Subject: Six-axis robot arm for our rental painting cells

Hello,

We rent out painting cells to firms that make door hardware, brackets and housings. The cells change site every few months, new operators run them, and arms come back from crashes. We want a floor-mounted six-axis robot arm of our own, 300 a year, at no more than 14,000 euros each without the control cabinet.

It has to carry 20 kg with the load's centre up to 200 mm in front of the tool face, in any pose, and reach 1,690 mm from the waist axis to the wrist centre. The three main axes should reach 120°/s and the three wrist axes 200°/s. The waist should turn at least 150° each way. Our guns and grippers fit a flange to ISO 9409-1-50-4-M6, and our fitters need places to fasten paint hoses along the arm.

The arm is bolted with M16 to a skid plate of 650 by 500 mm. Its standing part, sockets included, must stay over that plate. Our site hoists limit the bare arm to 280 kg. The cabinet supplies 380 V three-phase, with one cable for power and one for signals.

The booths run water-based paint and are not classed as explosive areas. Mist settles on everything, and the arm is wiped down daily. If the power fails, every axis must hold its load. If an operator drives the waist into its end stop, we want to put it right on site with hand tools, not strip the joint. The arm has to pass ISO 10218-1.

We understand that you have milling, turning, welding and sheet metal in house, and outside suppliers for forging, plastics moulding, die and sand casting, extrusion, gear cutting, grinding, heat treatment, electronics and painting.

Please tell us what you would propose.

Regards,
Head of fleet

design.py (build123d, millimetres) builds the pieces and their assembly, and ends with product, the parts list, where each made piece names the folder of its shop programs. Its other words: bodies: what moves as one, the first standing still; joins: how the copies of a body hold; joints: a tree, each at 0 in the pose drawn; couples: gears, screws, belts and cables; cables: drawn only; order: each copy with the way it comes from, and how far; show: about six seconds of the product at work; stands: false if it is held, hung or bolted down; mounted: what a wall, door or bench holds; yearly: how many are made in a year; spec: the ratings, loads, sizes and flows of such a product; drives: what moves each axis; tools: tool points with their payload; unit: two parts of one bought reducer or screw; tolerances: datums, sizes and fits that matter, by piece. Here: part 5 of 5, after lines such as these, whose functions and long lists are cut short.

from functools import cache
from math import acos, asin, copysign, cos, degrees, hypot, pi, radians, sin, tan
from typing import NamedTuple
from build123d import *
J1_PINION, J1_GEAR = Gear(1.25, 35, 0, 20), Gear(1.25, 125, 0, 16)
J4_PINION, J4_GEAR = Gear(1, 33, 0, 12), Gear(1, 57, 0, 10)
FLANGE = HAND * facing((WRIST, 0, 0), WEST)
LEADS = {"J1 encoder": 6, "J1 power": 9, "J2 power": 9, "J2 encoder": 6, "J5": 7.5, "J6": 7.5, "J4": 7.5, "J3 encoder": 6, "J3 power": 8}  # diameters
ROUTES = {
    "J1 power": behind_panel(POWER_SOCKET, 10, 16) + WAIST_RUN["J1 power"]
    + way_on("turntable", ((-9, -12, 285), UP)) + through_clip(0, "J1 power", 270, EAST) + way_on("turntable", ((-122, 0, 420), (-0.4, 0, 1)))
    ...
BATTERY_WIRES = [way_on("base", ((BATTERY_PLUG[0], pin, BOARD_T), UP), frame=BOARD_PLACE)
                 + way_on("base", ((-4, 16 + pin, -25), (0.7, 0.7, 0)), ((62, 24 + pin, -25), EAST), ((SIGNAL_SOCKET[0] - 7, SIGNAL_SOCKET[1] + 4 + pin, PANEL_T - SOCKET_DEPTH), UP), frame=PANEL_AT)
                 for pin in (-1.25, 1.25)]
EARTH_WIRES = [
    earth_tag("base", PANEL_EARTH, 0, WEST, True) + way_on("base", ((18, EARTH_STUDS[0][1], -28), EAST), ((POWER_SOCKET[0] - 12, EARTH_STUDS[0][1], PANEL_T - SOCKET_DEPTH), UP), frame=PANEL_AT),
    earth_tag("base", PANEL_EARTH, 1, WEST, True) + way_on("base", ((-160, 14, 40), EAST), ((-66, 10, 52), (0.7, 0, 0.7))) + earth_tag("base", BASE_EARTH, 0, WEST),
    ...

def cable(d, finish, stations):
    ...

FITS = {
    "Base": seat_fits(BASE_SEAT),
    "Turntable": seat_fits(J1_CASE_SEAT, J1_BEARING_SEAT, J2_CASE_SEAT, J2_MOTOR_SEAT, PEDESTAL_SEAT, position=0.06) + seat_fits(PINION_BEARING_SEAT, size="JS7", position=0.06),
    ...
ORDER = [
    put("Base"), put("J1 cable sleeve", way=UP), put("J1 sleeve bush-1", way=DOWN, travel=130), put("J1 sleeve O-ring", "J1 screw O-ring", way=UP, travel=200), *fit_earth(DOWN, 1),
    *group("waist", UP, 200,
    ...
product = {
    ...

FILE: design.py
    "couples": [
        {"follows": "J1 input", "drive": "J1", "ratio": -36.75, "between": ["J1 input gear-1", "J1 reducer carrier-1"], "unit": True},
        {"follows": "J1 rotor", "drive": "J1 input", "ratio": -J1_GEAR.teeth / J1_PINION.teeth, "between": ["J1 pinion-1", "J1 centre gear-1"]},
        {"follows": "J2 rotor", "drive": "J2", "ratio": 121, "between": ["J2 input gear-1", "J2 reducer carrier-1"], "unit": True},
        {"follows": "J3 rotor", "drive": "J3", "ratio": -121, "between": ["J3 input gear-1", "J3 reducer carrier-1"], "unit": True},
        {"follows": "J4 input", "drive": "J4", "ratio": -69, "between": ["J4 eccentric shaft-1", "J4 reducer carrier-1"], "unit": True},
        {"follows": "J4 rotor", "drive": "J4 input", "ratio": -J4_GEAR.teeth / J4_PINION.teeth, "between": ["J4 pinion-1", "J4 gear-1"]},
        {"follows": "J5 input", "drive": "J5", "ratio": -80, "between": ["J5 wave generator-1", "J5 flexspline-1"], "unit": True},
        {"follows": "J5 rotor", "drive": "J5 input", "between": ["J5 motor pulley-1", "J5 driven pulley-1"], "belt": "J5 belt-1"},
        {"follows": "J6 rotor", "drive": "J6", "ratio": -80, "between": ["J6 wave generator-1", "J6 flexspline-1"], "unit": True},
    ],
    # Torques: the lower of what the reducer bears and what the motor gives through it. J5 holds the payload with its centre up to 200 off the flange.
    # With the payload there, the J4 bearings carry 340 of their 1160 N m at rest, 670 when J3 reaches its speed in 0.3 s, and 850 at J3's peak torque.
    # J3 then holds 430 N m with the forearm level: 4% over its reducer's rating for 6000 hours of running, and within the 465 that its motor gives.
    "drives": [{"joint": joint, "by": [f"{joint} motor stator-1", f"{joint} motor rotor-1"], "rated": rated, "peak": peak, "speed": speed, "brake": True}
               for joint, rated, peak, speed in (("J1", 980, 2450, 137), ("J2", 1078, 2695, 145), ("J3", 412, 1029, 145), ("J4", 110, 304, 270), ("J5", 110, 304, 240), ("J6", 34, 74, 430))],
    "tools": [{"on": "Tool flange-1", "at": tuple(FLANGE.position), "payload_kg": 20}],
    # Supply, all from the cabinet, which is left out:
    #   motors: six three-phase drives on 380 V; J1 and J2 9 A (27 A peak, 4 x 1.5 mm2), J3 4.5 A (14 A, 4 x 1 mm2), J4 to J6 1.6 A (5 A, 4 x 0.34 mm2)
    #     the cabinet's breaker and each drive's current and overload limits guard them
    #   brakes: 24 V, 1 A at most each and 3.6 A in all; each has its own pair, in its motor's power lead, and its own fused and switched output
    #     a hold-to-run button for each axis on the cabinet releases that brake alone, without drive power
    #   encoders: 5 V, 0.15 A each, RS-485 to the drives; 3.6 V, 0.2 mA from the battery board keeps their turns when the cabinet is off
    # Power socket: J1 to J3 on the nine 40 A poles, J4 to J6 on nine of the 10 A poles, and earth. Signal socket: six data pairs, six brake pairs and the 5 V pair.
    # J1 to J3 have a power and an encoder lead each, J4 to J6 one screened 12-core jacket for all. Behind the plate each lead's cores part for both sockets,
    # and the battery's pair is spliced to the six encoders; each is drawn to one socket
    # Earth wires, each on a screw of its own, bond plate, base, turntable, upper arm and elbow; forearm and wrist are earthed by their motors' earth cores.
    # The stop buttons are on cabinet and pendant: they cut the drives' torque in two channels and drop the brakes.
    "cables": [*(cable(LEADS[name], "black rubber", route) for name, route in ROUTES.items()),
               cable(1.5, "red plastic", BATTERY_WIRES[0]), cable(1.5, "black plastic", BATTERY_WIRES[1]), *(cable(3, "green plastic", route) for route in EARTH_WIRES)],
    "order": ORDER,
    "show": [
        {"move": {"J1": -85, "J2": 45, "J3": -25, "J5": 55}, "seconds": 1.2},
        {"move": {"J1": 85, "J4": 40, "J6": 180}, "seconds": 1.8},
        {"move": {"J2": 75, "J3": -30, "J4": -40, "J5": -40}, "seconds": 0.8},
        {"move": {"J1": -40, "J6": -180}, "seconds": 1.4},
        {"move": {"J1": 0, "J2": 0, "J3": 0, "J4": 0, "J5": 0, "J6": 0}, "seconds": 1.2},
    ],
    "tolerances": {name: {"general": "ISO 2768-mK", "features": features} for name, features in FITS.items()},
    "stands": False,
    "mounted": ["Base-1"],  # by eight M16 anchors, which belong to the floor
    "spec": {"grams": 230000, "volts": 380, "mates": [["Tool flange-1", "PCD 50"]]},
}
